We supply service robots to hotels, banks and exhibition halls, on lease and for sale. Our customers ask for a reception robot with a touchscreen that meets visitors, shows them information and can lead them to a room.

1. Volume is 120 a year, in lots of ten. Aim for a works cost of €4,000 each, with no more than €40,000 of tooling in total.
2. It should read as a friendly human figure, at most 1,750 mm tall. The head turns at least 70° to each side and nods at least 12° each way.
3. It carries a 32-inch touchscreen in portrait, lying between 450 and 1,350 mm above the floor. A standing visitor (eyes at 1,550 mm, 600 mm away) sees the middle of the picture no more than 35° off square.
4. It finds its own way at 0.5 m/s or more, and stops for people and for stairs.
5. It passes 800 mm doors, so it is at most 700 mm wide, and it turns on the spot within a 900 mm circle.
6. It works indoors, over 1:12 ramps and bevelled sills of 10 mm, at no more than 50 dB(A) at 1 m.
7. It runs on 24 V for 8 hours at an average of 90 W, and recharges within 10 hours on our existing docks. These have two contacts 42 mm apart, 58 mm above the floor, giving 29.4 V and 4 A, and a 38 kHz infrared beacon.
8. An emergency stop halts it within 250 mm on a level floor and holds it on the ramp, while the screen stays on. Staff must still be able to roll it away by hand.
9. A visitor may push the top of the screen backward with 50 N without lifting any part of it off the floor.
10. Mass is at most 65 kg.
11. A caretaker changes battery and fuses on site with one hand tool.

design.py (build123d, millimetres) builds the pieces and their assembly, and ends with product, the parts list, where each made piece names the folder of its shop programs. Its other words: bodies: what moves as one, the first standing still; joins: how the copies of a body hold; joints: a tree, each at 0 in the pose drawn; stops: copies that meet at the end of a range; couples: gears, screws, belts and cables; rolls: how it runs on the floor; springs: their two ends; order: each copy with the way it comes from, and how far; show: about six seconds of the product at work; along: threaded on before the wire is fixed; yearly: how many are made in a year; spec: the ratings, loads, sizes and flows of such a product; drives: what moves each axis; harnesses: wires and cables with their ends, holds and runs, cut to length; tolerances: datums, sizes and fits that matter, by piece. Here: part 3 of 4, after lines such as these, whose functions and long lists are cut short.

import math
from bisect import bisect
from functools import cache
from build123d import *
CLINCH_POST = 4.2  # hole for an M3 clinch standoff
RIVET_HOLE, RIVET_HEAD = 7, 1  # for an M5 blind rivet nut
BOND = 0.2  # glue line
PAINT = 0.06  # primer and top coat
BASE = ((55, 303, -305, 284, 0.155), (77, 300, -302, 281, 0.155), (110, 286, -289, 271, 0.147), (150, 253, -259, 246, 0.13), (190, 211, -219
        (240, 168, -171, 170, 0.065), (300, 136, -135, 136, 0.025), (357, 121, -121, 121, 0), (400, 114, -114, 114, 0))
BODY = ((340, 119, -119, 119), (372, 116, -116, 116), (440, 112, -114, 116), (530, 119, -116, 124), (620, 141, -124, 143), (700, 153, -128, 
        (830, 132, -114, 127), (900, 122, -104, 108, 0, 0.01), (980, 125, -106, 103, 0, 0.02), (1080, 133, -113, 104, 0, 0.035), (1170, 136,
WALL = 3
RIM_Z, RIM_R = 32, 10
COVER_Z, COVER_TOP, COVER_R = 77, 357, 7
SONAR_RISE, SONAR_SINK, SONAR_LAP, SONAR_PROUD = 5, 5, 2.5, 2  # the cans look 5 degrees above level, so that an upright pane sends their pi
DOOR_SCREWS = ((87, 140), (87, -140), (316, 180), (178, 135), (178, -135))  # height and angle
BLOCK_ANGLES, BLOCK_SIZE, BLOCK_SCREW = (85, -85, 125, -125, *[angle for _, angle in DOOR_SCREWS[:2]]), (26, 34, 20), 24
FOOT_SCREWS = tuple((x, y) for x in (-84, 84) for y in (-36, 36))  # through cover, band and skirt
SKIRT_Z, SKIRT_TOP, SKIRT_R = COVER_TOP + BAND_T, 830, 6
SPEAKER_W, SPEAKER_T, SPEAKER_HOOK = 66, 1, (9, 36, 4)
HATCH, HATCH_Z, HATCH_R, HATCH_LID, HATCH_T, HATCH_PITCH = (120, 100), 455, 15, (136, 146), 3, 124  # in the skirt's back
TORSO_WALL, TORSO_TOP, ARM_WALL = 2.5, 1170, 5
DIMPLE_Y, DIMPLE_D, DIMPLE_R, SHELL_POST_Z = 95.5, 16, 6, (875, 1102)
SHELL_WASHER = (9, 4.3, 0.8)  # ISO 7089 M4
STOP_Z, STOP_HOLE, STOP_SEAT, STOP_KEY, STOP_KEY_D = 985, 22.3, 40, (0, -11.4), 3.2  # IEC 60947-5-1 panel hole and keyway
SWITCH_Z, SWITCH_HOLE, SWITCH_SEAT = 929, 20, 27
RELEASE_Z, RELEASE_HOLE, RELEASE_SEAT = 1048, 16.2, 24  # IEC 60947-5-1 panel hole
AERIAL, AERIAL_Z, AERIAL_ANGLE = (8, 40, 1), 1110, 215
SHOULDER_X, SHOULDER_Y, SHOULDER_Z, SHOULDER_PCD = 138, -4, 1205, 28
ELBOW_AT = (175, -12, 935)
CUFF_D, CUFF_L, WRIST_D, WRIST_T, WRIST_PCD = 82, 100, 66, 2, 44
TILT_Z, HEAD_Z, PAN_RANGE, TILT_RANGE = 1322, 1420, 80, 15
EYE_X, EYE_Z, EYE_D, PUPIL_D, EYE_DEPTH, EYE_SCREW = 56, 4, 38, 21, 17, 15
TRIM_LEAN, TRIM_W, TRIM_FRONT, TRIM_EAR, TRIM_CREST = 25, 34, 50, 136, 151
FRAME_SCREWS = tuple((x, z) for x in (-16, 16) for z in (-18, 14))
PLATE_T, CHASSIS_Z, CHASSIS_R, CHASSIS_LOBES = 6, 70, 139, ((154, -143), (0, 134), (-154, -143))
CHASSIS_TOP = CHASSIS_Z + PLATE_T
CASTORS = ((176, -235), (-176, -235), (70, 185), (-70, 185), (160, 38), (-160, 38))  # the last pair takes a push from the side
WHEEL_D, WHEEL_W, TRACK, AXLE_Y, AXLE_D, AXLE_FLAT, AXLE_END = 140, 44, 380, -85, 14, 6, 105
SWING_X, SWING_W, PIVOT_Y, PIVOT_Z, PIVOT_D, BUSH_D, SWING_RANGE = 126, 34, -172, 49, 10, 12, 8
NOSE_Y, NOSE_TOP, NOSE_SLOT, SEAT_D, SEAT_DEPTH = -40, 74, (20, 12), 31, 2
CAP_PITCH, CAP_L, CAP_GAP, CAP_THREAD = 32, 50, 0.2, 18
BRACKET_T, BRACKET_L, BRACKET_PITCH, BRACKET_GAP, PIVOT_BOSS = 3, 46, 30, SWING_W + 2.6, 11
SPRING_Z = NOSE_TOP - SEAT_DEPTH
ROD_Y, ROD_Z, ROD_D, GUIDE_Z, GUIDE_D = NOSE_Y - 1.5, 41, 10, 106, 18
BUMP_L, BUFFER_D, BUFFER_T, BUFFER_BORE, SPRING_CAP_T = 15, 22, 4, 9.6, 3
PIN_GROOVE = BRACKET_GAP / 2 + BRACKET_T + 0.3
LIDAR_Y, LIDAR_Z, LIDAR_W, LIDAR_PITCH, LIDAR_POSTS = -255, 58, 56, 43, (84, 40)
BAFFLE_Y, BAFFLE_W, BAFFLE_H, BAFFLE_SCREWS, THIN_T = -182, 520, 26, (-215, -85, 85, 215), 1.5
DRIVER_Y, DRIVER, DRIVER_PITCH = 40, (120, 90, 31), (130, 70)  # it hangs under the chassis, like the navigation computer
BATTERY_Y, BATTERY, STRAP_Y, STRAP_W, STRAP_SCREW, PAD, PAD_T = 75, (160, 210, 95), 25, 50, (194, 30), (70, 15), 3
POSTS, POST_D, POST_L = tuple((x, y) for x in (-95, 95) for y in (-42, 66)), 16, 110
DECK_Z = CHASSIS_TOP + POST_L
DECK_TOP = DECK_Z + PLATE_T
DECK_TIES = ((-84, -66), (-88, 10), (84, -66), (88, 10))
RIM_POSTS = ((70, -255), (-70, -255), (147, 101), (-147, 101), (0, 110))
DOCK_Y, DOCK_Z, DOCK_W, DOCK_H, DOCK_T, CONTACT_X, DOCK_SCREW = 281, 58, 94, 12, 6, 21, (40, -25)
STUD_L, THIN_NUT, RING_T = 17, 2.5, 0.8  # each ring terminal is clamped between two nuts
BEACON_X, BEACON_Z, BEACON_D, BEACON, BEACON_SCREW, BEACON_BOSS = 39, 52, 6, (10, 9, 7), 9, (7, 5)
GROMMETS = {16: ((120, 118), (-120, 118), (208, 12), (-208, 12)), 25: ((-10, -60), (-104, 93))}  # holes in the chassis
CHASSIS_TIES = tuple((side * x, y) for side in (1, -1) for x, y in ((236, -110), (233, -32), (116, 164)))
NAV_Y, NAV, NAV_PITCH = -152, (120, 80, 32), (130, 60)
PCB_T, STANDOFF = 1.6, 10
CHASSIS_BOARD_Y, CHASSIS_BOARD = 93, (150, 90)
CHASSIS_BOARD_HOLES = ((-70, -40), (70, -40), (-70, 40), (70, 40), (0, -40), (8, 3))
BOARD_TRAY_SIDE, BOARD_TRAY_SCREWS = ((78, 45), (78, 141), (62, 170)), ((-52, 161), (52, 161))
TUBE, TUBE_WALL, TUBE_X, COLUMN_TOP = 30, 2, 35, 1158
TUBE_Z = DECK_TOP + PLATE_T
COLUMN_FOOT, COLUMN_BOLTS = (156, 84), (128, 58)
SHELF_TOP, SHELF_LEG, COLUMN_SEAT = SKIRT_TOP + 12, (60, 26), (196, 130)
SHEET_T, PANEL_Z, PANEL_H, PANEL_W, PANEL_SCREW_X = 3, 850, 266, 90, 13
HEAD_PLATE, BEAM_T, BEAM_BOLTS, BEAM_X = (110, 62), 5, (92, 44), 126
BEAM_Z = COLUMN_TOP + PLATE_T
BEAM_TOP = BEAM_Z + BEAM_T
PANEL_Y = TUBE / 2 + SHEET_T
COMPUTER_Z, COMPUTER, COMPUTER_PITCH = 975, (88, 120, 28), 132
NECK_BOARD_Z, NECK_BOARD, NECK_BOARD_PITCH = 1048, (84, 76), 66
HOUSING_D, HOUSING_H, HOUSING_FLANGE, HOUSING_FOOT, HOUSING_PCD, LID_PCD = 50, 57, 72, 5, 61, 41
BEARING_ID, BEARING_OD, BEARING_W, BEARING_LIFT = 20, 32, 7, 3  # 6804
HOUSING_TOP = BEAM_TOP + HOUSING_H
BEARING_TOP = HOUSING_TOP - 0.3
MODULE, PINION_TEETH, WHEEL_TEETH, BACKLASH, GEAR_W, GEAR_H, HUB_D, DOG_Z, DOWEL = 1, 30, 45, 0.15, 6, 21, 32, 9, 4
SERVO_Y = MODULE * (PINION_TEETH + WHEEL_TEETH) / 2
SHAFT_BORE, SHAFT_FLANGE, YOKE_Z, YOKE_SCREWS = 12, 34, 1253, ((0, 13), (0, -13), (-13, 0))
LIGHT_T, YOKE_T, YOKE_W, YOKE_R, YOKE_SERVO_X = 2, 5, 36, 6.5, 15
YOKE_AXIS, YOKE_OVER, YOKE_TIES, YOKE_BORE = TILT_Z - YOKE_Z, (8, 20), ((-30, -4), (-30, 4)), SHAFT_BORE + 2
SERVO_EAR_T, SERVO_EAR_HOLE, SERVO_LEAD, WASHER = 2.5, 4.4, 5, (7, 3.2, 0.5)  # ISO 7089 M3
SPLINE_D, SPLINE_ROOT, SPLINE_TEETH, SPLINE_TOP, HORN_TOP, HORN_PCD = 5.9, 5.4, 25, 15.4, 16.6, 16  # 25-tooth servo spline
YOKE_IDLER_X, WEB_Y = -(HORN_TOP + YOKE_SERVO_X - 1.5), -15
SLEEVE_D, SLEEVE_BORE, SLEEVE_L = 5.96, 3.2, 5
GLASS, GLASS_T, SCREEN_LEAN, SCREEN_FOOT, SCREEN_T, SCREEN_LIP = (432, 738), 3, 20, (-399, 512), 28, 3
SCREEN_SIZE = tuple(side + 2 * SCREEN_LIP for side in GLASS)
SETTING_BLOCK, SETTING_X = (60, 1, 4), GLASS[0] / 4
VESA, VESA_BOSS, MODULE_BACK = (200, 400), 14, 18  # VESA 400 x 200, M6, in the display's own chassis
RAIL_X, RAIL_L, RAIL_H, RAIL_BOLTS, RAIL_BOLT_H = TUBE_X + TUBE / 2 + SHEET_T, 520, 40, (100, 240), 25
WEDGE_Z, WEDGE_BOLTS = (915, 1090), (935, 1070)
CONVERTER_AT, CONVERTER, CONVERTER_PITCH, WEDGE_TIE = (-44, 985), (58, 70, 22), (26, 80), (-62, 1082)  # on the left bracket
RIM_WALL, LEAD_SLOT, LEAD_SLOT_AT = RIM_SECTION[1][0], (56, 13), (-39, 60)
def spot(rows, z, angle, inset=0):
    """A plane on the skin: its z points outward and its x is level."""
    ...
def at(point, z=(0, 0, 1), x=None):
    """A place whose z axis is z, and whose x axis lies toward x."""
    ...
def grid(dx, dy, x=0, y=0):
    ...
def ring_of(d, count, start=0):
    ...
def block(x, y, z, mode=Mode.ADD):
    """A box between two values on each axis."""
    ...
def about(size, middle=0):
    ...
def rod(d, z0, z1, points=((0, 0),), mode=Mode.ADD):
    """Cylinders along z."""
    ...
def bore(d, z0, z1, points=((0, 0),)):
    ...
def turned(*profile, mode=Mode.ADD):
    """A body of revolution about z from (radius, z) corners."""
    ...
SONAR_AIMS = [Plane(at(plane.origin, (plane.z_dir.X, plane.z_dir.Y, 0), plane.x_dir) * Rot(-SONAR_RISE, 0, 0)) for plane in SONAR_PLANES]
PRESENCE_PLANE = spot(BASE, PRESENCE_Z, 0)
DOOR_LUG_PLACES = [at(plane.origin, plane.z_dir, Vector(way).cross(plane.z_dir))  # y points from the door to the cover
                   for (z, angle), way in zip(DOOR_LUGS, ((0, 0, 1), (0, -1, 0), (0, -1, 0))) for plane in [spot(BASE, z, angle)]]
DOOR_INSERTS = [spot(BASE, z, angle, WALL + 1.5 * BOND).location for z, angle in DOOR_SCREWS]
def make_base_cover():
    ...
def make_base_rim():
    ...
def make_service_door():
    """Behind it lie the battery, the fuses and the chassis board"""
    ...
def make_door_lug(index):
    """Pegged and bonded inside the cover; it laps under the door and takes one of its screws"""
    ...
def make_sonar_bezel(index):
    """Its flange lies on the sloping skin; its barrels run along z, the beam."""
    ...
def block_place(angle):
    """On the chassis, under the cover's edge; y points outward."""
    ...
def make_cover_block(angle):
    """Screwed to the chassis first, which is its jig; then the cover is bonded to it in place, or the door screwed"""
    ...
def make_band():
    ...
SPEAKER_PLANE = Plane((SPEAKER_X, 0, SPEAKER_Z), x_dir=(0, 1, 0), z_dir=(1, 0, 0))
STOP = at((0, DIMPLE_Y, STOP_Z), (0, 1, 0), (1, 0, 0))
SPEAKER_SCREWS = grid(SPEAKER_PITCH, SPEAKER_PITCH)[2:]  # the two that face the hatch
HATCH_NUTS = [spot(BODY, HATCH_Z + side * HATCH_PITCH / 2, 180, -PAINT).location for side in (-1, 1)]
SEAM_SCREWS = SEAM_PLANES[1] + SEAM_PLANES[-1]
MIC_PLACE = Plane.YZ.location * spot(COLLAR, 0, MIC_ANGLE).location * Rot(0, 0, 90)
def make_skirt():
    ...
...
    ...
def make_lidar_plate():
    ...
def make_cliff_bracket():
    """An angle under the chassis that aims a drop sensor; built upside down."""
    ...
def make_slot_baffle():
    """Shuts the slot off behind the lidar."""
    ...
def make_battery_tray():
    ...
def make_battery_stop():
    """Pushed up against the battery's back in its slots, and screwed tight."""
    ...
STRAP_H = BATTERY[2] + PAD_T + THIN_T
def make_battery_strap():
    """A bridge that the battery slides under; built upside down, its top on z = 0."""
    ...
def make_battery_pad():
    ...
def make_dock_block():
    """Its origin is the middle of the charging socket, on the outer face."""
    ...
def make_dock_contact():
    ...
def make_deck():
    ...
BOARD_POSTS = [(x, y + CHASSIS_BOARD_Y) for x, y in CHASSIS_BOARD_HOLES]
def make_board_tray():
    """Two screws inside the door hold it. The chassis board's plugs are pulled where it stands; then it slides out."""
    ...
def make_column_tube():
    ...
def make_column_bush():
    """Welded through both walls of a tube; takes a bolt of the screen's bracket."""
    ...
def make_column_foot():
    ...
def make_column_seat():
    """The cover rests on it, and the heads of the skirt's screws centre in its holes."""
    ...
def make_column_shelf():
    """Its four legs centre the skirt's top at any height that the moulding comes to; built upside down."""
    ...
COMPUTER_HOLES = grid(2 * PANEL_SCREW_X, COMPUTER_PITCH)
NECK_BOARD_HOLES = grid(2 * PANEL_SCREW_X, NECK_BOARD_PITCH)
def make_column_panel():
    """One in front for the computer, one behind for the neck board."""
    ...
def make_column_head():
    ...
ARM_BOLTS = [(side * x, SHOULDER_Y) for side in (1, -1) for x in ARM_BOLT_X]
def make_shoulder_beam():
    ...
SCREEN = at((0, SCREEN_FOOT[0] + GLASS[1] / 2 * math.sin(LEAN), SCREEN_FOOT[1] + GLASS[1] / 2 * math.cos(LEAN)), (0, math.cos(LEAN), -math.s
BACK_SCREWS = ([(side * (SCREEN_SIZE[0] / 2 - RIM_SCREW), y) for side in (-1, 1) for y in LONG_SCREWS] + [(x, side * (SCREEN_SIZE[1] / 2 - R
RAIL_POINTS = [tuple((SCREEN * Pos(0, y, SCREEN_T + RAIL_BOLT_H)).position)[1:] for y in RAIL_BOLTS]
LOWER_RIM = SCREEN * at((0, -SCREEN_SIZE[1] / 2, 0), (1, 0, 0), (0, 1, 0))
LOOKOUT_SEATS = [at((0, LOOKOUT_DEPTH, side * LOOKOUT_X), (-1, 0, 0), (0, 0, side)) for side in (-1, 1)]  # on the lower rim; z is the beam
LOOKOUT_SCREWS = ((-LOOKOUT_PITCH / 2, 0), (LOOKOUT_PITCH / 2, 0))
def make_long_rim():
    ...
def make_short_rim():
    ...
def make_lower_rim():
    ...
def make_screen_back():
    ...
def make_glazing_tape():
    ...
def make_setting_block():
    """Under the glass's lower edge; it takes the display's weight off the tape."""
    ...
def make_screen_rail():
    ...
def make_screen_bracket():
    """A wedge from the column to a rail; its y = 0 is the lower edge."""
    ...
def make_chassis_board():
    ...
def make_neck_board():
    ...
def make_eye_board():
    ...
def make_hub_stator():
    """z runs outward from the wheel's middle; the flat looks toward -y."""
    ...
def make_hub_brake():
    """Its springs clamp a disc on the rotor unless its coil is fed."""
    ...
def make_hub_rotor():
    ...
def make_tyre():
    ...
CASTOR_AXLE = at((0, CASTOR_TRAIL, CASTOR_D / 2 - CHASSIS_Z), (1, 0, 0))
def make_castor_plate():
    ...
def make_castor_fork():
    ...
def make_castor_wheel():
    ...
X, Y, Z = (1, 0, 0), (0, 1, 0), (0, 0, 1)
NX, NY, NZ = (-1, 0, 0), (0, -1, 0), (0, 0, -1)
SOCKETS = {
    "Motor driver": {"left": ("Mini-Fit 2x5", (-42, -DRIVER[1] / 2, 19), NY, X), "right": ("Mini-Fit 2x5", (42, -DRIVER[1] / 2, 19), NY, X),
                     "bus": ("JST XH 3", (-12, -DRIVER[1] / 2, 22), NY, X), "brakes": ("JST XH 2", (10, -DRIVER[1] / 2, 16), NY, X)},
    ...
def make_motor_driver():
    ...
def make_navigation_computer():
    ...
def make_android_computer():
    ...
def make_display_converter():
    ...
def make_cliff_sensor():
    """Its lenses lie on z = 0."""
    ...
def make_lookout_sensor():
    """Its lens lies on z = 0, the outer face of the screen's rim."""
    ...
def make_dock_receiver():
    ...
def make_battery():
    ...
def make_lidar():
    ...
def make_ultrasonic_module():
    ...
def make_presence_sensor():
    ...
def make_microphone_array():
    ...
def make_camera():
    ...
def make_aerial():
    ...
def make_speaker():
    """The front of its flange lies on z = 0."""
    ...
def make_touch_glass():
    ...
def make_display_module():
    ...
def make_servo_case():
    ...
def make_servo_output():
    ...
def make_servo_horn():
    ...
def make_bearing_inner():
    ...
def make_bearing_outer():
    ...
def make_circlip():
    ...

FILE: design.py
def make_e_clip():
    with BuildPart() as clip:
        rod(16, 0, 1)
        bore(8, 0, 1)
        block((0, 9), about(7), (0, 1), Mode.SUBTRACT)
    return clip.part


def make_flanged_bush(hole, outside, length, collar):
    with BuildPart() as bush:
        turned((hole / 2, 1), (collar / 2, 1), (collar / 2, 0), (outside / 2, 0), (outside / 2, 1.5 - length), (outside / 2 - 0.3, 1 - length), (hole / 2, 1 - length))
    return bush.part


def make_grommet(hole):
    r = hole / 2
    with BuildPart() as grommet:
        turned((r - 2, -1), (r - 1, -2), (r + 1, -2), (r + 2, 0), (r, 0), (r, PLATE_T), (r + 2, PLATE_T), (r + 1, PLATE_T + 2), (r - 1, PLATE_T + 2), (r - 2, PLATE_T + 1))
    return grommet.part


def make_cable_bush():
    """It lines the yoke's bore for the head's leads."""
    return tube_of(YOKE_BORE, SHAFT_BORE, YOKE_T)


def make_stop_body():
    with BuildPart() as body:
        turned((0, -13), (11, -13), (11, 0), (14.75, 0), (14.75, 11), (9.15, 11), (9.15, 2), (0, 2))
        rod(STOP_KEY_D - 0.2, -2, 0, [STOP_KEY])
    return body.part


def make_stop_head():
    with BuildPart() as head:
        rod(40, 20, 36)
        fillet(head.edges().group_by(Axis.Z)[-1], 9)
        rod(18, 7, 20)
    return head.part


def make_stop_contacts():
    with BuildPart() as contacts:
        block(about(29.5), about(29.5), (-19, -13))
        block(about(38), about(20), (-47, -19))
    return contacts.part


def make_release_body():
    with BuildPart() as body:
        turned((0, -14), (8, -14), (8, 0), (9.5, 0), (9, 2), (6.1, 2), (6.1, -7), (0, -7))
        block(about(9), about(12), (-22, -14))  # screw terminals
    return body.part


def make_release_button():
    with BuildPart() as button:
        rod(12, -5, 2)
        chamfer(button.edges().group_by(Axis.Z)[-1], 0.4)
    return button.part


def make_switch_body():
    with BuildPart() as body:
        turned((0, -14), (9.85, -14), (9.85, 0), (11.5, 0), (11, 2), (0, 2))
        with BuildSketch(Plane.XZ):  # sprung wings behind the panel
            Polygon((-9.6, -13), (9.6, -13), (10.5, -TORSO_WALL - 0.1), (-10.5, -TORSO_WALL - 0.1), align=None)
        extrude(amount=1.5, both=True)
        Sphere(8.5, mode=Mode.SUBTRACT)
        for y in (-3.5, 3.5):
            block(about(4.8), about(0.8, y), (-22, -14))
    return body.part


def make_switch_rocker():
    with BuildPart() as rocker:
        Sphere(8.3)
        with Locations(Rot(10, 0, 0)):
            block(about(20), about(20), (3.5, 10), Mode.SUBTRACT)
    return rocker.part


def make_charging_socket():
    with BuildPart() as socket:
        turned((0, -14), (6, -14), (6, 0), (6.9, 0), (6.9, 2), (3.15, 2), (3.15, -8), (1.2, -8), (1.2, 0), (0, 0))
        for x in (-3, 3):
            block(about(0.4, x), about(2.2), (-18.5, -14))
    return socket.part


# ---------------------------------------------------------------- fasteners

def hexagon(flats, z0, z1, mode=Mode.ADD):
    extrude(Face(Wire.make_polygon([(x, y, z0) for x, y in ring_of(flats / math.cos(math.pi / 6), 6)])), amount=z1 - z0, dir=Z, mode=mode)


@cache
def make_screw(standard):
    """ISO 4762 cap screws, ISO 7380 button heads and pan-head tapping screws."""
    kind, size = standard.split()
    d, length = map(float, size.lstrip("M").split("x"))
    tip = ((0.1 * d, -length), (d / 2, 0.8 * d - length)) if kind == "TAPPING" else ((0.38 * d, -length), (d / 2, 0.12 * d - length))
    if kind == "ISO4762":
        r = {2: 3.8, 3: 5.5, 4: 7, 5: 8.5, 6: 10, 8: 13}[d] / 2
        head = ((r, 0), (r, 0.9 * d), (0.9 * r, d))
    elif kind == "TAPPING":
        head = ((0.95 * d, 0), (0.95 * d, 0.48 * d), (0.84 * d, 0.72 * d), (0.62 * d, 0.83 * d))
    else:
        r = {3: 5.7, 4: 7.6, 5: 9.5, 6: 10.5}[d] / 2
        head = ((r, 0), (r, 0.1 * d), (0.85 * r, 0.32 * d), (0.5 * r, 0.55 * d))
    with BuildPart() as screw:
        turned((0, -length), *tip, (d / 2, 0), *head, (0, head[-1][1]))
        hexagon(0.65 * d, 0.45 * head[-1][1], head[-1][1], Mode.SUBTRACT)
    return screw.part


@cache
def make_nut(d, flats, height):
    with BuildPart() as nut:
        hexagon(flats, 0, height)
        bore(d, 0, height)
    return nut.part


@cache
def make_standoff(d, flats, length, stud):
    """Male-female; its stud points down from z = 0."""
    with BuildPart() as standoff:
        hexagon(flats, 0, length)
        rod(d, -stud, 0)
        bore(d, length - 2 * d - 1, length)
    return standoff.part


@cache
def make_insert(d, length):
    with BuildPart() as insert:
        rod(d + 1, -length, 0)
        bore(d, -length, 0)
    return insert.part


def make_washer():
    return tube_of(*WASHER)


def make_shell_washer():
    return tube_of(*SHELL_WASHER)


def make_dowel(length):
    with BuildPart() as dowel:
        rod(DOWEL, 0, length)
        chamfer(dowel.edges().filter_by(GeomType.CIRCLE), 0.4)
    return dowel.part


def make_rivet_nut():
    """Drawn before its neck is folded behind the wall"""
    r = RIVET_HOLE / 2
    with BuildPart() as nut:
        turned((2.8, RIVET_HEAD), (5, RIVET_HEAD), (5, 0), (r, 0), (r, -14), (r - 0.5, -14.5), (2.5, -14.5), (2.5, -9), (2.8, -9))
    return nut.part


def make_clinch_standoff():
    return tube_of(CLINCH_POST, 3, STANDOFF)


def make_clinch_nut():
    with BuildPart() as nut:
        turned((3, -0.9), (4.35, -0.9), (4.35, 0), (5.5, 0), (5.5, 4), (3, 4))
    return nut.part


# ---------------------------------------------------------------- places

def on(points, z, way=Z, frame=Location()):
    return [frame * at((x, y, z), way, X) for x, y in points]


SIDES = (1, -1)  # left, right
HEAD = Pos(0, 0, HEAD_Z)
WHEELS = [at((side * TRACK / 2, AXLE_Y, WHEEL_D / 2), (side, 0, 0), (0, side, 0)) for side in SIDES]
PIVOTS = [at((side * SWING_X, PIVOT_Y, PIVOT_Z), X, Y) for side in SIDES]
ELBOWS = [Pos(side * ELBOW_AT[0], *ELBOW_AT[1:]) for side in SIDES]
CUFFS = [elbow * ELBOW_END for elbow in ELBOWS]
EYES = [HEAD * plane.location for plane in EYE_PLANES]
EYE_BOARDS = [eye * Pos(0, 0, -EYE_DEPTH - PCB_T) for eye in EYES]
BEARINGS = [Pos(0, 0, BEAM_TOP + BEARING_LIFT), Pos(0, 0, BEARING_TOP - BEARING_W)]
PAN_SERVO = Pos(0, SERVO_Y, HOUSING_TOP + SHEET_T)
TILT_SERVO = Pos(0, 0, YOKE_Z) * YOKE_SERVO_FACE.location
PINION_PHASE = Rot(0, 0, -90)
IDLER = Pos(0, 0, YOKE_Z) * YOKE_IDLER_FACE.location
SWITCH = at((0, DIMPLE_Y, SWITCH_Z), Y, X)
RELEASE = at((0, DIMPLE_Y, RELEASE_Z), Y, X)
AERIAL_PLANE = spot(BODY, AERIAL_Z, AERIAL_ANGLE, TORSO_WALL + 1.5 * BOND)
DOCK = at((0, DOCK_Y, DOCK_Z), Y, X)
TRAY_TOP = CHASSIS_TOP + THIN_T
BATTERY_PADS = [at((0, STRAP_Y, TRAY_TOP + BATTERY[2] + PAD_T), NZ, X), *[at((side * (BATTERY[0] / 2 + PAD_T), STRAP_Y, TRAY_TOP + BATTERY[2] / 2), (-side, 0, 0), Z) for side in SIDES]]
UNITS = {"Motor driver": [at((0, DRIVER_Y, CHASSIS_Z), NZ, NX)], "Navigation computer": [at((0, NAV_Y, CHASSIS_Z), NZ, NX)], "Android computer": [at((0, -PANEL_Y, COMPUTER_Z), NY, X)],
         "Battery": [Pos(0, BATTERY_Y, TRAY_TOP)], "Lidar": [Pos(0, LIDAR_Y, LIDAR_Z)], "Ultrasonic module": [aim.offset(-SONAR_SINK).location for aim in SONAR_AIMS],
         "Presence sensor": [PRESENCE_PLANE.location], "Microphone array": [MIC_PLACE], "Camera": [HEAD * CAMERA_PLACE], "Display module": [SCREEN],
         "Display converter": [at((RAIL_X, *CONVERTER_AT), X, Y)], "Cliff sensor": CLIFF_SENSORS, "Lookout sensor": [LOWER_RIM * seat for seat in LOOKOUT_SEATS], "Hub motor brake": WHEELS,
         "Dock receiver": [at((side * BEACON_X, DOCK_Y, BEACON_Z), Y, (side, 0, 0)) for side in SIDES]}
CHASSIS_BOARD_PLACE = Pos(0, CHASSIS_BOARD_Y, DECK_TOP + STANDOFF)
NECK_BOARD_PLACE = at((0, PANEL_Y + STANDOFF, NECK_BOARD_Z), Y, NX)
SHOULDERS = [shoulder_place(side) for side in SIDES]
RAIL_NUTS = [at((side * (RAIL_X - SHEET_T), y, z), (-side, 0, 0)) for side in SIDES for y, z in RAIL_POINTS]
RIM_STANDOFF = CHASSIS_Z - RIM_Z - WALL

# Each use of a screw: its standard, and its places. Those that join metal to metal go in with thread lock.
SCREWS = {
    "Castor screw": ("ISO7380 M6x8", on(CASTOR_HOLES, CHASSIS_Z - 2, NZ)),
    "Pivot bracket screw": ("ISO7380 M6x10", on(BRACKET_HOLES, CHASSIS_Z - BRACKET_T, NZ)),
    "Axle cap screw": ("ISO4762 M6x20", on(grid(2 * SWING_X, CAP_PITCH, 0, AXLE_Y)[::-1], WHEEL_D / 2 - AXLE_FLAT - PLATE_T, NZ)),
    "Rod screw": ("ISO7380 M5x16", on(ROD_HOLES, DECK_TOP)),
    "Spring cap screw": ("ISO7380 M5x12", on(ROD_HOLES, ROD_Z - SPRING_CAP_T, NZ)),
    "Lidar screw": ("ISO7380 M3x6", on(grid(LIDAR_PITCH, LIDAR_PITCH, 0, LIDAR_Y), LIDAR_Z - LIGHT_T, NZ)),
    "Lidar plate screw": ("ISO7380 M3x6", on(grid(*LIDAR_POSTS, 0, LIDAR_Y), LIDAR_Z - LIGHT_T, NZ)),

    "Baffle screw": ("ISO7380 M4x8", on(BAFFLE_HOLES, TRAY_TOP)),
    "Driver screw": ("ISO7380 M4x8", on(grid(*DRIVER_PITCH, 0, DRIVER_Y), CHASSIS_Z - 2, NZ)),
    "Strap screw": ("ISO7380 M4x8", on(grid(*STRAP_SCREW, 0, STRAP_Y), TRAY_TOP + THIN_T)),
    "Battery stop screw": ("ISO7380 M4x6", on(BATTERY_STOP_HOLES, CHASSIS_TOP + LIGHT_T)),
    "Dock screw": ("ISO7380 M4x16", on([(side * DOCK_SCREW[0], DOCK_Y + DOCK_SCREW[1]) for side in SIDES], CHASSIS_Z - 10, NZ)),
    "Receiver screw": ("TAPPING 2.9x9.5", [place * at((-BEACON_SCREW, 0, -DOCK_T - BEACON[2]), NZ, X) for place in UNITS["Dock receiver"]]),
    "Post screw": ("ISO4762 M8x20", on(POSTS, CHASSIS_Z, NZ)),
    "Deck screw": ("ISO4762 M8x20", on(POSTS, DECK_TOP)),
    "Column screw": ("ISO4762 M6x12", on(grid(*COLUMN_BOLTS), TUBE_Z)),
    "Navigation computer screw": ("ISO7380 M4x8", on(grid(*NAV_PITCH, 0, NAV_Y), CHASSIS_Z - 2, NZ)),
    "Chassis board screw": ("ISO7380 M3x6", on(CHASSIS_BOARD_HOLES, PCB_T, Z, CHASSIS_BOARD_PLACE)),
    "Board tray screw": ("ISO7380 M4x8", on(BOARD_TRAY_SCREWS, DECK_TOP + SHEET_T)),
    "Cliff sensor screw": ("ISO7380 M3x8", [sensor * place * Pos(0, 0, LIGHT_T) for sensor in CLIFF_SENSORS for place in CLIFF_THREADS]),
    "Cliff bracket screw": ("ISO7380 M3x6", on(CLIFF_HOLES, CHASSIS_Z - LIGHT_T, NZ)),
    "Lookout screw": ("ISO7380 M3x8", [place for sensor in UNITS["Lookout sensor"] for place in on(LOOKOUT_SCREWS, 0, Z, sensor)]),
    "Converter screw": ("ISO7380 M3x6", on(grid(*CONVERTER_PITCH), 2, Z, UNITS["Display converter"][0])),
    "Rim screw": ("ISO7380 M4x8", on(RIM_POSTS, RIM_Z, NZ)),
    "Cover screw": ("ISO7380 M4x12", on(BLOCK_HOLES, CHASSIS_Z, NZ)),
    "Door screw": ("ISO7380 M4x10", [spot(BASE, z, angle, -PAINT).location for z, angle in DOOR_SCREWS]),
    "Skirt screw": ("ISO7380 M5x16", on(FOOT_SCREWS, COVER_TOP - WALL, NZ)),
    "Speaker screw": ("TAPPING 2.9x9.5", on(SPEAKER_SCREWS, -SPEAKER_T, NZ, SPEAKER_PLANE.location)),
    "Hatch screw": ("ISO7380 M5x20", [nut * Pos(0, 0, BOND + HATCH_T) for nut in HATCH_NUTS]),
    "Computer screw": ("ISO7380 M3x6", on(COMPUTER_HOLES, 2, Z, UNITS["Android computer"][0])),
    "Neck board screw": ("ISO7380 M3x6", on(NECK_BOARD_HOLES, PCB_T, Z, NECK_BOARD_PLACE)),
    "Bracket bolt": ("ISO4762 M8x20", [at((side * RAIL_X, 0, z), (side, 0, 0)) for side in SIDES for z in WEDGE_BOLTS]),
    "Rail bolt": ("ISO4762 M6x12", [at((side * (RAIL_X + LIGHT_T), y, z), (side, 0, 0)) for side in SIDES for y, z in RAIL_POINTS]),
    "Chest screw": ("ISO7380 M4x10", [at((0, -DIMPLE_Y - SHELL_WASHER[2], z), NY) for z in SHELL_POST_Z]),
    "Back shell screw": ("ISO7380 M4x10", [at((0, DIMPLE_Y + SHELL_WASHER[2], z), Y) for z in SHELL_POST_Z]),
    "Seam screw": ("ISO7380 M4x10", [plane.offset(PAINT).location for plane in SEAM_SCREWS]),
    "Beam screw": ("ISO7380 M6x12", on(grid(*BEAM_BOLTS), BEAM_TOP)),
    "Shoulder screw": ("ISO7380 M5x20", [place for shoulder in SHOULDERS for place in on(SHOULDER_HOLES, RIVET_HEAD + BEAM_T, Z, shoulder)]),
    "Arm bolt": ("ISO4762 M6x12", on(ARM_BOLTS, BEAM_TOP + BEAM_T)),
    "Wrist screw": ("TAPPING 2.9x9.5", [place for cuff in CUFFS for place in on(ring_of(WRIST_PCD, 4, 45), CUFF_L + WRIST_T, Z, cuff)]),
    "Collar screw": ("ISO7380 M4x12", on(COLLAR_SCREWS, BEAM_Z, NZ)),
    "Housing screw": ("ISO7380 M4x10", on(ring_of(HOUSING_PCD, 4, 45), BEAM_TOP + HOUSING_FOOT)),
    "Servo plate screw": ("ISO7380 M3x8", on(ring_of(LID_PCD, 4, 45), HOUSING_TOP + SHEET_T)),
    "Pan servo screw": ("ISO7380 M3x6", on(SERVO_HOLES, SERVO_EAR_T + WASHER[2], Z, PAN_SERVO)),
    "Pinion screw": ("ISO7380 M3x8", on([(0, SERVO_Y)], HOUSING_TOP + GEAR_H)),
    "Yoke screw": ("ISO7380 M3x10", on(YOKE_SCREWS, YOKE_Z + YOKE_T)),
    "Tilt servo screw": ("ISO7380 M3x8", on(SERVO_HOLES, SERVO_EAR_T + WASHER[2], Z, TILT_SERVO)),
    "Horn screw": ("ISO7380 M3x6", on(ring_of(HORN_PCD, 4), HORN_TOP + SHEET_T, Z, TILT_SERVO)),
    "Idler screw": ("ISO7380 M3x10", [IDLER * Pos(0, 0, SLEEVE_L)]),
    "Head frame screw": ("ISO7380 M4x10", [HEAD * at((x, WEB_Y + SHEET_T, z), Y) for x, z in FRAME_SCREWS]),
    "Head screw": ("TAPPING 2.9x9.5", [HEAD * plane.offset(PAINT).location for plane in HEAD_SCREW_PLANES]),
    "Eye screw": ("ISO4762 M2x6", [place for board in EYE_BOARDS for place in on(EYE_SCREWS, 0, NZ, board)]),
    "Camera screw": ("TAPPING 2.9x9.5", on(CAMERA_SCREWS, -PCB_T, NZ, UNITS["Camera"][0])),
    "Screen back screw": ("ISO7380 M3x6", on(BACK_SCREWS, SCREEN_T, Z, SCREEN)),
    "VESA screw": ("ISO7380 M6x12", on(grid(*VESA), SCREEN_T + LIGHT_T, Z, SCREEN)),
}
# Heat-set inserts and nuts: thread and length, and places.
INSERTS = {"Block insert": ((4, 6), on(BLOCK_HOLES, CHASSIS_TOP, NZ)), "Door insert": ((4, 6), DOOR_INSERTS),
           "Seam insert": ((4, 6), [plane.offset(-TORSO_WALL - 1.5 * BOND).location for plane in SEAM_SCREWS]),
           "Collar insert": ((4, 6), on(COLLAR_SCREWS, BEAM_TOP, NZ)), "Head frame insert": ((4, 6), [HEAD * at((x, WEB_Y, z), Y) for x, z in FRAME_SCREWS])}
CONTACTS = ((CONTACT_X, 0), (-CONTACT_X, 0))
NUTS = {"Contact nut": ("ISO4035 M5", (5, 8, THIN_NUT), on(CONTACTS, -DOCK_T, NZ, DOCK)),
        "Terminal nut": ("ISO7040 M5", (5, 8, 6.2), on(CONTACTS, -DOCK_T - THIN_NUT - RING_T, NZ, DOCK)),
        "Socket nut": ("ISO4035 M12x1", (12, 14, 4), on([(0, 0)], -DOCK_T, NZ, DOCK))}
# Standoffs: thread, width across flats, length and length of the stud, and places.
STANDOFFS = {"Rim standoff": ((4, 7, RIM_STANDOFF, 6), on(RIM_POSTS, CHASSIS_Z, NZ)), "Lidar standoff": ((3, 5.5, CHASSIS_Z - LIDAR_Z, 6), on(grid(*LIDAR_POSTS, 0, LIDAR_Y), CHASSIS_Z, NZ)),
             "Neck board standoff": ((3, 5.5, STANDOFF, 6), on(NECK_BOARD_HOLES, -STANDOFF, Z, NECK_BOARD_PLACE)),
             "Shell post": ((4, 8, round(DIMPLE_Y - TORSO_WALL - PANEL_Y), 8), [at((0, side * PANEL_Y, z), (0, side, 0)) for side in SIDES for z in SHELL_POST_Z])}
FASTENERS = {name: entry[-1] for table in (SCREWS, INSERTS, NUTS, STANDOFFS) for name, entry in table.items()}


def fitted(name):
    """All copies of one fastener."""
    piece = (make_screw(SCREWS[name][0]) if name in SCREWS else make_insert(*INSERTS[name][0]) if name in INSERTS
             else make_nut(*NUTS[name][1]) if name in NUTS else make_standoff(*STANDOFFS[name][0]))
    return copies(piece, FASTENERS[name])


def copies(piece, places):
    return [place * piece for place in places]


if __name__ == "__main__":
    assembly = Compound(children=[
        Pos(0, 0, CHASSIS_Z) * make_chassis_plate(),  # Chassis plate-1
        *copies(make_castor_plate(), on(CASTORS, CHASSIS_Z)),  # Castor plate
        *copies(make_castor_fork(), on(CASTORS, CHASSIS_Z)),  # Castor fork
        *copies(make_castor_wheel(), [place * CASTOR_AXLE for place in on(CASTORS, CHASSIS_Z)]),  # Castor wheel
        *copies(make_pivot_bracket(), on([(side * SWING_X, PIVOT_Y) for side in SIDES], CHASSIS_Z, NZ)),  # Pivot bracket
        *copies(make_swing_arm(), PIVOTS),  # Swing arm
        *copies(make_pivot_pin(), PIVOTS),  # Pivot pin
        *copies(make_flanged_bush(PIVOT_D + 0.04, BUSH_D, 10, 18), [pivot * at((0, 0, end * SWING_W / 2), (0, 0, end)) for pivot in PIVOTS for end in SIDES]),  # Pivot bush
        *copies(make_e_clip(), [pivot * at((0, 0, end * (PIN_GROOVE + 0.05)), (0, 0, end), Y) for pivot in PIVOTS for end in SIDES]),  # Pin clip
        *copies(make_axle_cap(), on([(side * SWING_X, AXLE_Y) for side in SIDES], WHEEL_D / 2 - AXLE_FLAT - PLATE_T)),  # Axle cap
        *copies(make_hub_stator(), WHEELS),  # Hub motor stator
        *copies(make_hub_brake(), WHEELS),  # Hub motor brake
        *copies(make_hub_rotor(), WHEELS),  # Hub motor rotor
        *copies(make_tyre(), WHEELS),  # Tyre
        *copies(make_spring_rod(), on(ROD_HOLES, ROD_Z)),  # Spring rod
        *copies(make_rebound_buffer(), on(ROD_HOLES, ROD_Z)),  # Rebound buffer
        *copies(make_spring(), on([(side * SWING_X, NOSE_Y) for side in SIDES], SPRING_Z)),  # Spring
        *copies(make_bump_stop(), on(ROD_HOLES, GUIDE_Z - BUMP_L)),  # Bump stop
        *copies(make_spring_cap(), on(ROD_HOLES, ROD_Z - SPRING_CAP_T)),  # Spring cap
        Pos(0, LIDAR_Y, LIDAR_Z - LIGHT_T) * make_lidar_plate(),  # Lidar plate-1
        *copies(make_lidar(), UNITS["Lidar"]),  # Lidar
        Pos(0, BAFFLE_Y, CHASSIS_TOP) * make_slot_baffle(),  # Slot baffle-1
        *copies(make_motor_driver(), UNITS["Motor driver"]),  # Motor driver
        Pos(0, BATTERY_Y, CHASSIS_TOP) * make_battery_tray(),  # Battery tray-1
        *copies(make_battery(), UNITS["Battery"]),  # Battery
        *copies(make_battery_pad(), BATTERY_PADS),  # Battery pad
        at((0, STRAP_Y, TRAY_TOP + STRAP_H), NZ, X) * make_battery_strap(),  # Battery strap-1
        Pos(0, BATTERY_BACK, CHASSIS_TOP) * make_battery_stop(),  # Battery stop-1
        *copies(make_grommet(16), on(GROMMETS[16], CHASSIS_Z)),  # Grommet
        *copies(make_grommet(25), on(GROMMETS[25], CHASSIS_Z)),  # Large grommet
        *copies(make_cliff_bracket(), CLIFF_BRACKETS),  # Cliff bracket
        *copies(make_cliff_sensor(), CLIFF_SENSORS),  # Cliff sensor
        Pos(0, DOCK_Y, DOCK_Z) * make_dock_block(),  # Dock block-1
        *copies(make_dock_contact(), on(CONTACTS, 0, Z, DOCK)),  # Dock contact
        *copies(make_dock_receiver(), UNITS["Dock receiver"]),  # Dock receiver
        DOCK * make_charging_socket(),  # Charging socket-1
        *copies(make_deck_post(), on(POSTS, CHASSIS_TOP)),  # Deck post
        Pos(0, 0, DECK_Z) * make_deck(),  # Deck-1
        *copies(make_navigation_computer(), UNITS["Navigation computer"]),  # Navigation computer
        Pos(0, 0, DECK_TOP) * make_board_tray(),  # Board tray-1
        *copies(make_clinch_standoff(), on(BOARD_POSTS, DECK_TOP)),  # Chassis board standoff
        CHASSIS_BOARD_PLACE * make_chassis_board(),  # Chassis board-1
        Location() * make_base_rim(),  # Base rim-1
        Location() * make_base_cover(),  # Base cover-1
        Location() * make_service_door(),  # Service door-1
        DOOR_LUG_PLACES[0] * make_door_lug(0),  # Door lug-1
        DOOR_LUG_PLACES[1] * make_door_lug(1),  # Left door lug-1
        DOOR_LUG_PLACES[2] * make_door_lug(2),  # Right door lug-1
        block_place(BLOCK_ANGLES[0]) * make_cover_block(BLOCK_ANGLES[0]),  # Front left cover block-1
        block_place(BLOCK_ANGLES[1]) * make_cover_block(BLOCK_ANGLES[1]),  # Front right cover block-1
        block_place(BLOCK_ANGLES[2]) * make_cover_block(BLOCK_ANGLES[2]),  # Rear left cover block-1
        block_place(BLOCK_ANGLES[3]) * make_cover_block(BLOCK_ANGLES[3]),  # Rear right cover block-1
        block_place(BLOCK_ANGLES[4]) * make_cover_block(BLOCK_ANGLES[4]),  # Left door block-1
        block_place(BLOCK_ANGLES[5]) * make_cover_block(BLOCK_ANGLES[5]),  # Right door block-1
        SONAR_AIMS[0].location * make_sonar_bezel(0),  # Middle sonar bezel-1
        SONAR_AIMS[1].location * make_sonar_bezel(1),  # Left sonar bezel-1
        SONAR_AIMS[2].location * make_sonar_bezel(2),  # Right sonar bezel-1
        SONAR_AIMS[3].location * make_sonar_bezel(3),  # Rear sonar bezel-1
        *copies(make_ultrasonic_module(), UNITS["Ultrasonic module"]),  # Ultrasonic module
        *copies(make_presence_sensor(), UNITS["Presence sensor"]),  # Presence sensor
        Pos(0, 0, COVER_TOP) * make_band(),  # Band-1
        Location() * make_skirt(),  # Skirt-1
        Location() * make_skirt_hatch(),  # Skirt hatch-1
        *copies(make_nut_bar(), on([(side * FOOT_SCREWS[-1][0], 0) for side in SIDES], SKIRT_Z + WALL)),  # Nut bar
        SPEAKER_PLANE.location * make_speaker_holder(),  # Speaker holder-1
        SPEAKER_PLANE.location * make_speaker(),  # Speaker-1
        Pos(0, 0, DECK_TOP) * make_column_foot(),  # Column foot-1
        *copies(make_column_tube(), on([(side * TUBE_X, 0) for side in SIDES], TUBE_Z)),  # Column tube
        *copies(make_column_bush(), [at((side * (TUBE_X - TUBE / 2), 0, z), (side, 0, 0)) for side in SIDES for z in WEDGE_BOLTS]),  # Column bush
        Pos(0, 0, COVER_TOP - WALL - SHEET_T) * make_column_seat(),  # Column seat-1
        at((0, 0, SHELF_TOP), NZ, X) * make_column_shelf(),  # Column shelf-1
        *copies(make_column_panel(), [at((0, side * TUBE / 2, PANEL_Z), (0, side, 0), (-side, 0, 0)) for side in SIDES]),  # Column panel
        Pos(0, 0, COLUMN_TOP) * make_column_head(),  # Column head-1
        *copies(make_android_computer(), UNITS["Android computer"]),  # Android computer
        NECK_BOARD_PLACE * make_neck_board(),  # Neck board-1
        Location() * make_chest_shell(),  # Chest shell-1
        Location() * make_back_shell(),  # Back shell-1
        Location() * make_seam_strip(1),  # Left seam strip-1
        Location() * make_seam_strip(-1),  # Right seam strip-1
        AERIAL_PLANE.location * make_aerial(),  # Aerial-1
        STOP * make_stop_body(),  # Emergency stop body-1
        STOP * make_stop_head(),  # Emergency stop button-1
        STOP * Pos(0, 0, -TORSO_WALL - 6) * make_nut(22, 27, 6),  # Emergency stop nut-1
        STOP * make_stop_contacts(),  # Emergency stop contacts-1
        SWITCH * make_switch_body(),  # Main switch body-1
        SWITCH * make_switch_rocker(),  # Main switch rocker-1
        RELEASE * make_release_body(),  # Brake release body-1
        RELEASE * make_release_button(),  # Brake release button-1
        RELEASE * Pos(0, 0, -TORSO_WALL - 3) * make_nut(16, 19, 3),  # Brake release nut-1
        Pos(0, 0, BEAM_Z) * make_shoulder_beam(),  # Shoulder beam-1
        Location() * make_collar(),  # Collar-1
        *copies(make_collar_block(), COLLAR_BLOCKS),  # Collar block
        *copies(make_microphone_array(), UNITS["Microphone array"]),  # Microphone array
        Pos(0, 0, TILT_Z) * make_neck(),  # Neck-1
        Location() * make_upper_arm(1),  # Left upper arm-1
        Location() * make_upper_arm(-1),  # Right upper arm-1
        *copies(make_arm_bracket(), [at((0, SHOULDER_Y, BEAM_TOP), Z, (side, 0, 0)) for side in SIDES]),  # Arm bracket
        *copies(make_rivet_nut(), [place for shoulder in SHOULDERS for place in on(SHOULDER_HOLES, 0, Z, shoulder)] + HATCH_NUTS),  # Rivet nut
        *copies(make_elbow(), ELBOWS),  # Elbow
        *copies(make_cuff(), CUFFS),  # Cuff
        *copies(make_wrist_plate(), [cuff * Pos(0, 0, CUFF_L) for cuff in CUFFS]),  # Wrist plate
        Pos(0, 0, BEAM_TOP) * make_neck_housing(),  # Neck housing-1
        *copies(make_bearing_outer(), BEARINGS),  # Neck bearing outer ring
        *copies(make_bearing_inner(), BEARINGS),  # Neck bearing inner ring
        BEARINGS[0] * Pos(0, 0, BEARING_W) * make_bearing_spacer(),  # Bearing spacer-1
        Pos(0, 0, SHAFT_Z) * make_neck_shaft(),  # Neck shaft-1
        Pos(0, 0, SHAFT_Z + SHAFT_GROOVE[0]) * make_circlip(),  # Circlip-1
        Pos(0, 0, HOUSING_TOP) * make_servo_plate(),  # Servo plate-1
        at((0, 0, BEARING_TOP), Z, NY) * make_pan_gear(),  # Pan gear-1
        at((0, SERVO_Y, HOUSING_TOP + GEAR_H - GEAR_W), Z, NY) * make_pan_pinion(),  # Pan pinion-1
        *copies(make_dowel(20), on(STOP_POSTS, HOUSING_TOP - 8)),  # Stop pin
        at((0, -SHAFT_BORE / 2 - 0.5, BEARING_TOP + DOG_Z), NY) * make_dowel(20),  # Cross pin-1
        *copies(make_servo_case(), [PAN_SERVO, TILT_SERVO]),  # Servo case
        *copies(make_servo_output(), [PAN_SERVO * PINION_PHASE, TILT_SERVO]),  # Servo output
        TILT_SERVO * make_servo_horn(),  # Servo horn-1
        Pos(0, 0, YOKE_Z) * make_yoke(),  # Yoke-1
        *copies(make_dowel(10), on(TAIL_PINS, -YOKE_T, Z, IDLER)),  # Tilt stop pin
        *copies(make_washer(), [place for servo in (PAN_SERVO, TILT_SERVO) for place in on(SERVO_HOLES, SERVO_EAR_T, Z, servo)]),  # Servo washer
        IDLER * at((0, 0, SLEEVE_L), NZ) * make_idler_sleeve(),  # Idler sleeve-1
        at((-YOKE_SERVO_X - HORN_TOP, 0, TILT_Z), X) * make_flanged_bush(6.04, 8, 4, 12),  # Idler bush-1
        Pos(0, 0, YOKE_Z) * make_cable_bush(),  # Cable bush-1
        HEAD * at((0, WEB_Y, 0), Y, X) * make_head_bracket(),  # Head bracket-1
        HEAD * make_head_frame(),  # Head frame-1
        HEAD * make_face_shell(),  # Face shell-1
        HEAD * make_rear_head_shell(),  # Rear head shell-1
        HEAD * Rot(-TRIM_LEAN, 0, 0) * make_head_trim(),  # Head trim-1
        *copies(make_ear_disc(), [HEAD * place for place in EAR_PLACES]),  # Ear disc
        *copies(make_eye_ring(), EYES),  # Eye ring
        *copies(make_pupil(), [eye * Pos(0, 0, -2.5) for eye in EYES]),  # Pupil
        *copies(make_eye_board(), EYE_BOARDS),  # Eye board
        HEAD * CAMERA_PLACE * make_camera_holder(),  # Camera holder-1
        *copies(make_camera(), UNITS["Camera"]),  # Camera
        *copies(make_screen_bracket(), [at((x, 0, WEDGE_Z[0]), X, Y) for x in (RAIL_X - SHEET_T, -RAIL_X)]),  # Screen bracket
        *copies(make_clinch_nut(), RAIL_NUTS),  # Rail nut
        *copies(make_display_converter(), UNITS["Display converter"]),  # Display converter
        *copies(make_screen_rail(), [SCREEN * at((side * RAIL_X, 0, SCREEN_T), Z, (side, 0, 0)) for side in SIDES]),  # Screen rail
        *copies(make_long_rim(), [SCREEN * at((side * SCREEN_SIZE[0] / 2, 0, 0), (0, side, 0), (-side, 0, 0)) for side in SIDES]),  # Long rim
        SCREEN * at((0, SCREEN_SIZE[1] / 2, 0), NX, NY) * make_short_rim(),  # Short rim-1
        LOWER_RIM * make_lower_rim(),  # Lower rim-1
        *copies(make_lookout_sensor(), UNITS["Lookout sensor"]),  # Lookout sensor
        SCREEN * Pos(0, 0, SCREEN_T - LIGHT_T) * make_screen_back(),  # Screen back-1
        SCREEN * Pos(0, 0, GLASS_T) * make_glazing_tape(),  # Glazing tape-1
        *copies(make_setting_block(), on([(side * SETTING_X, -(GLASS[1] + SETTING_BLOCK[1]) / 2) for side in SIDES], SETTING_BLOCK[2] / 2, Z, SCREEN)),  # Setting block
        SCREEN * make_touch_glass(),  # Touch glass-1
        SCREEN * make_display_module(),  # Display module-1
        *fitted("Castor screw"),  # Castor screw
        *fitted("Pivot bracket screw"),  # Pivot bracket screw
        *fitted("Axle cap screw"),  # Axle cap screw
        *fitted("Rod screw"),  # Rod screw
        *fitted("Spring cap screw"),  # Spring cap screw
        *fitted("Lidar screw"),  # Lidar screw
        *fitted("Lidar plate screw"),  # Lidar plate screw
        *fitted("Baffle screw"),  # Baffle screw
        *fitted("Driver screw"),  # Driver screw
        *fitted("Strap screw"),  # Strap screw
        *fitted("Dock screw"),  # Dock screw
        *fitted("Receiver screw"),  # Receiver screw
        *fitted("Post screw"),  # Post screw
        *fitted("Deck screw"),  # Deck screw
        *fitted("Column screw"),  # Column screw
        *fitted("Navigation computer screw"),  # Navigation computer screw
        *fitted("Chassis board screw"),  # Chassis board screw
        *fitted("Board tray screw"),  # Board tray screw
        *fitted("Cliff sensor screw"),  # Cliff sensor screw
        *fitted("Cliff bracket screw"),  # Cliff bracket screw
        *fitted("Lookout screw"),  # Lookout screw
        *fitted("Converter screw"),  # Converter screw
        *fitted("Rim screw"),  # Rim screw
        *fitted("Cover screw"),  # Cover screw
        *fitted("Battery stop screw"),  # Battery stop screw
        *fitted("Door screw"),  # Door screw
        *fitted("Skirt screw"),  # Skirt screw
        *fitted("Speaker screw"),  # Speaker screw
        *fitted("Hatch screw"),  # Hatch screw
        *fitted("Computer screw"),  # Computer screw
        *fitted("Neck board screw"),  # Neck board screw
        *fitted("Bracket bolt"),  # Bracket bolt
        *fitted("Rail bolt"),  # Rail bolt
        *copies(make_shell_washer(), [at((0, side * DIMPLE_Y, z), (0, side, 0)) for side in (-1, 1) for z in SHELL_POST_Z]),  # Shell washer
        *fitted("Chest screw"),  # Chest screw
        *fitted("Back shell screw"),  # Back shell screw
        *fitted("Seam screw"),  # Seam screw
        *fitted("Beam screw"),  # Beam screw
        *fitted("Shoulder screw"),  # Shoulder screw

        *fitted("Arm bolt"),  # Arm bolt
        *fitted("Wrist screw"),  # Wrist screw
        *fitted("Collar screw"),  # Collar screw
        *fitted("Housing screw"),  # Housing screw
        *fitted("Servo plate screw"),  # Servo plate screw
        *fitted("Pan servo screw"),  # Pan servo screw
        *fitted("Pinion screw"),  # Pinion screw
        *fitted("Yoke screw"),  # Yoke screw
        *fitted("Tilt servo screw"),  # Tilt servo screw
        *fitted("Horn screw"),  # Horn screw
        *fitted("Idler screw"),  # Idler screw
        *fitted("Head frame screw"),  # Head frame screw
        *fitted("Head screw"),  # Head screw
        *fitted("Eye screw"),  # Eye screw
        *fitted("Camera screw"),  # Camera screw
        *fitted("Screen back screw"),  # Screen back screw
        *fitted("VESA screw"),  # VESA screw
        *fitted("Block insert"),  # Block insert
        *fitted("Door insert"),  # Door insert
        *fitted("Seam insert"),  # Seam insert
        *fitted("Collar insert"),  # Collar insert
        *fitted("Head frame insert"),  # Head frame insert
        *fitted("Contact nut"),  # Contact nut
        *fitted("Socket nut"),  # Socket nut
        *fitted("Terminal nut"),  # Terminal nut
        *fitted("Shell post"),  # Shell post
        *fitted("Rim standoff"),  # Rim standoff
        *fitted("Lidar standoff"),  # Lidar standoff
        *fitted("Neck board standoff"),  # Neck board standoff
    ])

# ---------------------------------------------------------------- wiring
# Rails
#   BAT    battery, 21 to 29.4 V, 30 A -> 15 A fuse -> main relay (main switch, 1 A fuse, precharge; it drops at 22.3 V) -> +24V; charged through an ideal diode and a 7.5 A fuse
#   SPARE  BAT -> 2 A fuse -> release button -> changeover relay -> brakes, 0.8 A; it needs neither main switch nor main fuse
#   MOTOR  +24V -> two watched relays in series (emergency stop; a precharge that is switched, for half a second at most) -> motor driver and brakes, 9 A
#   HEAD   MOTOR -> 3 A fuse -> soft switch, open while the precharge runs -> neck board: SERVO 7.3 V 5 A
#   NAV    +24V -> 2 A fuse -> navigation computer, 0.5 A, and 5 V 1 A for the range sensors
#   AUX    +24V -> 5 A fuse -> neck board: LOGIC 0.5 A, 5 V 1 A for the eyes, and SCREEN 2.5 A -> display converter -> PANEL, a steady 24 V 2 A
# Loads, their drivers or inputs, and harnesses
#   hub motors, Hall sensors, encoders: motor driver, "Left motor", "Right motor"; the driver: navigation computer, "Drive bus"
#   brakes: motor driver, or the release button while it is held, by the chassis board's changeover relay, "Left deck", "Right deck", "Column"
#   lidar: navigation computer, "Lidar"
#   sonars, presence sensor, drop sensors, dock receivers: chassis board, "Cover", "Rear sonar", "Lookout", "Screen", "Charging", "Tail"
#   emergency stop and main switch: relay coils of the chassis board, "Column"; the stop takes MOTOR and HEAD away, and the brakes' springs close
#   servos and eyes: neck board, "Pan servo", "Head"
#   display, speaker, microphones, camera, aerial: Android computer, "Video", "Touch", "Speaker", "Microphones", "Head", "Aerial"

def plug(unit, socket, k=1):
    kind, point, out, row = SOCKETS[unit][socket]
    mouth = Plane(UNITS[unit][k - 1] * at(point, out, row))
    return {"on": f"{unit}-{k}", "by": kind, "at": list(mouth.origin), "out": list(mouth.z_dir), "row": list(mouth.x_dir)}


def header(board, reference, **more):
    return {"board": board, "ref": reference, **more}


def tie(copy, point, along=Z):
    return {"tie": copy, "at": point, "along": along}


def sleeved(*way):
    return {"via": list(way), "cover": "braid"}


def wires(start, end, size, amps, *nets, first=1):
    """Pin to pin; each net is given with its colour."""
    return [[net.split()[0], f"{start}.{first + k}", f"{end}.{k + 1}", f"{size} {net.split()[1]}", amps] for k, net in enumerate(nets)]


def lead(name, after, start, end, way, holds=None, cover=None, cable=None, cores=()):
    """A harness from one plug to one other."""
    run = ["a", *way, "b"]
    return {"name": name, "after": after, "ends": {"a": start, "b": end}, "holds": holds or {}, "runs": [{"via": run, "cover": cover} if cover else run],
            **({"cables": [{"from": "a", "to": "b", **cable}]} if cable else {"wires": list(cores)})}


def sensor_wires(start, end, net, first=1):
    return wires(start, end, "AWG28", 0.03, "+5V red", net + " white", "GND black", first=first)


def down_through(point):
    """The way through a grommet of the chassis."""
    return [[*point, CHASSIS_TOP + 8], [*point, CHASSIS_Z - 4]]


def under_cover(z, angle, gap):
    return list(spot(BASE, z, angle, WALL + gap).origin)


def cover_tape(z, angle, gap, level=True):
    plane = spot(BASE, z, angle)
    return {"by": "tape", "on": "Base cover-1", "at": under_cover(z, angle, gap), "along": list(plane.x_dir if level else plane.y_dir)}


def flank_tape(side):
    return {"by": "tape", "on": "Chassis plate-1", "at": [side * 158, 46, CHASSIS_TOP + 0.9], "along": [-side * 0.8, 0.6, 0]}


def in_screen(x, y, z):
    return list((SCREEN * Pos(x, y, z)).position)


def screen_tape(copy, x, y, z):
    return {"by": "tape", "on": copy, "at": in_screen(x, y, z), "along": list(SCREEN.y_axis.direction)}


MAIN, UPPER = "Chassis board-1", "Neck board-1"
LEFT_TUBE, RIGHT_TUBE = "Column tube-1", "Column tube-2"
SONAR_NETS = [("+5V red", f"TRIG{k} yellow", f"ECHO{k} white", "GND black") for k in (1, 2, 3, 4)]
MOTOR_CORES = [*wires("a", "b", "AWG18 silicone", 6, "U yellow", "V green", "W blue"),
               *[[net, f"a.{k}", f"b.{k}", f"AWG24 silicone {colour}", 0.05] for k, (net, colour) in enumerate(
                   (("+5V", "red"), ("GND", "black"), ("HALL_U", "yellow"), ("HALL_V", "green"), ("HALL_W", "blue"), ("ENC_A", "white"), ("ENC_B", "grey")), 4)]]
BRAKE_NETS = ("BRAKE+ orange", "BRAKE- brown")
USB_LEAD = {"kind": "4x0.08 screened flexible robot cable with a twisted 90 ohm pair", "d": 2.8,
            "cores": [[net, str(k), str(k), colour, 0.2] for k, (net, colour) in enumerate((("VBUS", "red"), ("D-", "white"), ("D+", "green"), ("USB_GND", "black")), 1)]}
COLUMN_TIES = range(300, 781, 120)
DECK_HOLDS = [tie("Deck-1", [x, y, DECK_TOP + 2.5], Y) for x, y in DECK_TIES]
UNDER_HOLDS = [tie("Chassis plate-1", [x, y, CHASSIS_Z - (3 if y > 100 else 1.5)], Y) for x, y in CHASSIS_TIES]
LEFT_HOLDS, RIGHT_HOLDS = (dict(zip(("wheel front", "wheel rear", "tail"), holds)) for holds in (UNDER_HOLDS[:3], UNDER_HOLDS[3:]))
LEFT_WAY, RIGHT_WAY, LEFT_FLANK_WAY, RIGHT_FLANK_WAY, _, SUPPLY_WAY = (down_through(point) for points in GROMMETS.values() for point in points)
LEAD_X, LOOKOUT_NETS = LEAD_SLOT_AT[0], [net for k in (1, 2) for net in ("+5V red", f"CLIFF{k} white", "GND black")]
SCREEN_PLUG = {"by": "JST SM 6", "at": in_screen(LEAD_X + 4, 150, SCREEN_T + 8), "row": X}
BY_LENGTH, BY_LABEL, WIRED = "by the lead's length", {"keyed": "by a label"}, "Board tray screw-1"
HARNESSES = [
    *[lead(f"{hand} motor", "Spring cap screw-1", {"on": f"Hub motor stator-{k}", "by": "lead", "at": [side * AXLE_END, AXLE_Y, WHEEL_D / 2], "out": [-side, 0, -0.3], "pitch": 0.5},
           plug("Motor driver", hand.lower()) | {"keyed": BY_LENGTH}, [120, [side * 78, AXLE_Y, 59], [side * 48, -62, 51]], cover="braid", cores=MOTOR_CORES)
      for hand, k, side in (("Left", 1, 1), ("Right", 2, -1))],
    lead("Battery", "Battery stop screw-1", plug("Battery", "power"), header(MAIN, "J1", keyed="pins on the board"), [195, [48, 210, 162], [44, 176, 205], [48, 135, 252]],
         cores=wires("a", "b", "AWG14 silicone", 13, "GND black", "BAT red")),
    lead("Drive supply", WIRED, header(MAIN, "J2", keyed="sockets on the board"), plug("Motor driver", "power"), [200, [-72, 102, 255], [-120, 70, 208], "post", 165, *SUPPLY_WAY, [-102, 68, 48], [-95, 44, 51]],
         {"post": tie("Deck post-2", [-106.5, 66, 135])}, "braid", cores=wires("a", "b", "AWG14 silicone", 9, "GND black", "MOTOR red")),
    lead("Drive bus", WIRED, plug("Navigation computer", "bus"), plug("Motor driver", "bus"), [110, [24, -58, 46]], cover="twisted", cores=wires("a", "b", "AWG26", 0.05, "CANH yellow", "CANL green", "GND black")),
    lead("Lidar", WIRED, plug("Lidar", "data"), plug("Navigation computer", "lidar"), [60, [8, -212, 66], [28, -212, 57]],
         cover="twisted", cores=wires("a", "b", "AWG28", 0.3, "+5V red", "TX white", "RX green", "GND black")),
    {"name": "Charging", "after": WIRED,
     "ends": {"board": header(MAIN, "J6"), "socket": {"on": "Charging socket-1", "by": "solder", "at": [0, DOCK_Y - 18.5, DOCK_Z], "out": NY, "row": X, "pitch": 6},
              **{pole: {"on": f"Dock contact-{k}", "by": "ring M5", "at": [side * CONTACT_X, DOCK_Y - DOCK_T - THIN_NUT, DOCK_Z], "out": [-0.6 * side, 0, -0.8], "row": NY} for pole, k, side in (("plus", 1, 1), ("minus", 2, -1))},
              "j13": header(MAIN, "J13"), "cliff": plug("Cliff sensor", "data", 1), "beacon": plug("Dock receiver", "data", 1) | BY_LABEL},
     "holds": {"fork": {"at": [56, 236, 59], "along": X}, "post": tie("Deck post-4", [95, 77.5, 155]), "flank": flank_tape(1), **LEFT_HOLDS},
     "runs": [["socket", 75, [10, 242, 60], "fork"], ["plus", 80, [12, 252, 45], "fork"], ["minus", 100, [-10, 252, 45], [10, 236, 54], "fork"], ["beacon", 45, [40, 245, 55], "fork"],
              sleeved("fork", 115, [98, 220, 60], "tail", 165, [119, 135, 58], *LEFT_WAY[::-1], [104, 92, 118], "post", 145, [116, 84, 178], [116, 84, 205], [88, 84, 238], "board"),
              ["cliff", 55, "wheel front", 81, "wheel rear", 145, [222, -2, 61], *LEFT_FLANK_WAY[::-1], [185, 28, 84], "flank", 130, [110, 80, 100], "post"],
              sleeved("post", 135, [116, 78, 178], [116, 78, 205], [88, 74, 230], "j13")],
     "wires": [["CHARGE", "board.1", "plus.1", "AWG18 silicone red", 4], ["GND", "board.2", "minus.1", "AWG18 silicone black", 4],
               ["CHARGE", "plus.1", "socket.1", "AWG18 silicone red", 4], ["GND", "minus.1", "socket.2", "AWG18 silicone black", 4],
               *sensor_wires("j13", "cliff", "CLIFF3"), *sensor_wires("j13", "beacon", "BEACON1", 4)]},
    {"name": "Tail", "after": WIRED,
     "ends": {"j14": header(MAIN, "J14"), "cliff": plug("Cliff sensor", "data", 2), "beacon": plug("Dock receiver", "data", 2) | BY_LABEL, "rear": plug("Cliff sensor", "data", 3) | BY_LABEL},
     "holds": {"post": tie("Deck post-2", [-95, 76.5, 160]), "middle": {"by": "tape", "on": "Chassis plate-1", "at": [0, 165, CHASSIS_Z - 0.9], "along": Y}, "flank": flank_tape(-1), **RIGHT_HOLDS},
     "runs": [sleeved("j14", 135, [-90, 84, 230], [-116, 86, 205], [-116, 86, 180], "post"),
              sleeved("post", 170, [-98, 106, 120], *RIGHT_WAY, [-119, 135, 60], "tail", 155, [-98, 220, 61], [-50, 240, 57], "beacon"),
              ["post", 130, [-122, 86, 110], "flank", 145, [-185, 28, 84], *RIGHT_FLANK_WAY, [-222, -2, 61], "wheel rear", 81, "wheel front", 55, "cliff"],
              ["post", 270, [-98, 106, 120], *RIGHT_WAY, [-90, 122, 60], [-15, 135, 64], "middle", 45, "rear"]],
     "wires": [*sensor_wires("j14", "cliff", "CLIFF4"), *sensor_wires("j14", "beacon", "BEACON2", 4), *sensor_wires("j14", "rear", "CLIFF5", 7)]},
    lead("Rear sonar", "Battery stop screw-1", header(MAIN, "J15", keyed=BY_LENGTH), plug("Ultrasonic module", "data", 4), [290, [-76, 122, 226], [-50, 152, 216], [-20, 188, 190], [0, 200, 125]],
         cover="braid", cores=wires("a", "b", "AWG26", 0.02, *SONAR_NETS[3])),
    {"name": "Left deck", "after": WIRED,
     "ends": {"link": header(MAIN, "J5"), "computer": plug("Navigation computer", "board"), "j9": header(MAIN, "J9"), "brake": plug("Hub motor brake", "coil", 1)},
     "holds": {"front": DECK_HOLDS[2], "rear": DECK_HOLDS[3]},
     "runs": [["link", 100, [62, 50, 228], "rear"], ["j9", 85, [70, 48, 226], "rear"], sleeved("rear", 80, "front", 165, [86, -105, 175], [105, -88, 112], "brake"),
              sleeved("front", 265, [72, -100, 190], [15, -75, 135], [-4, -60, 84], [-4, -60, 66], [4, -80, 50], "computer")],
     "wires": [*wires("link", "computer", "AWG22", 0.5, "NAV red", "GND black", "TX white", "RX green"), *wires("j9", "brake", "AWG24 silicone", 0.4, *BRAKE_NETS)]},
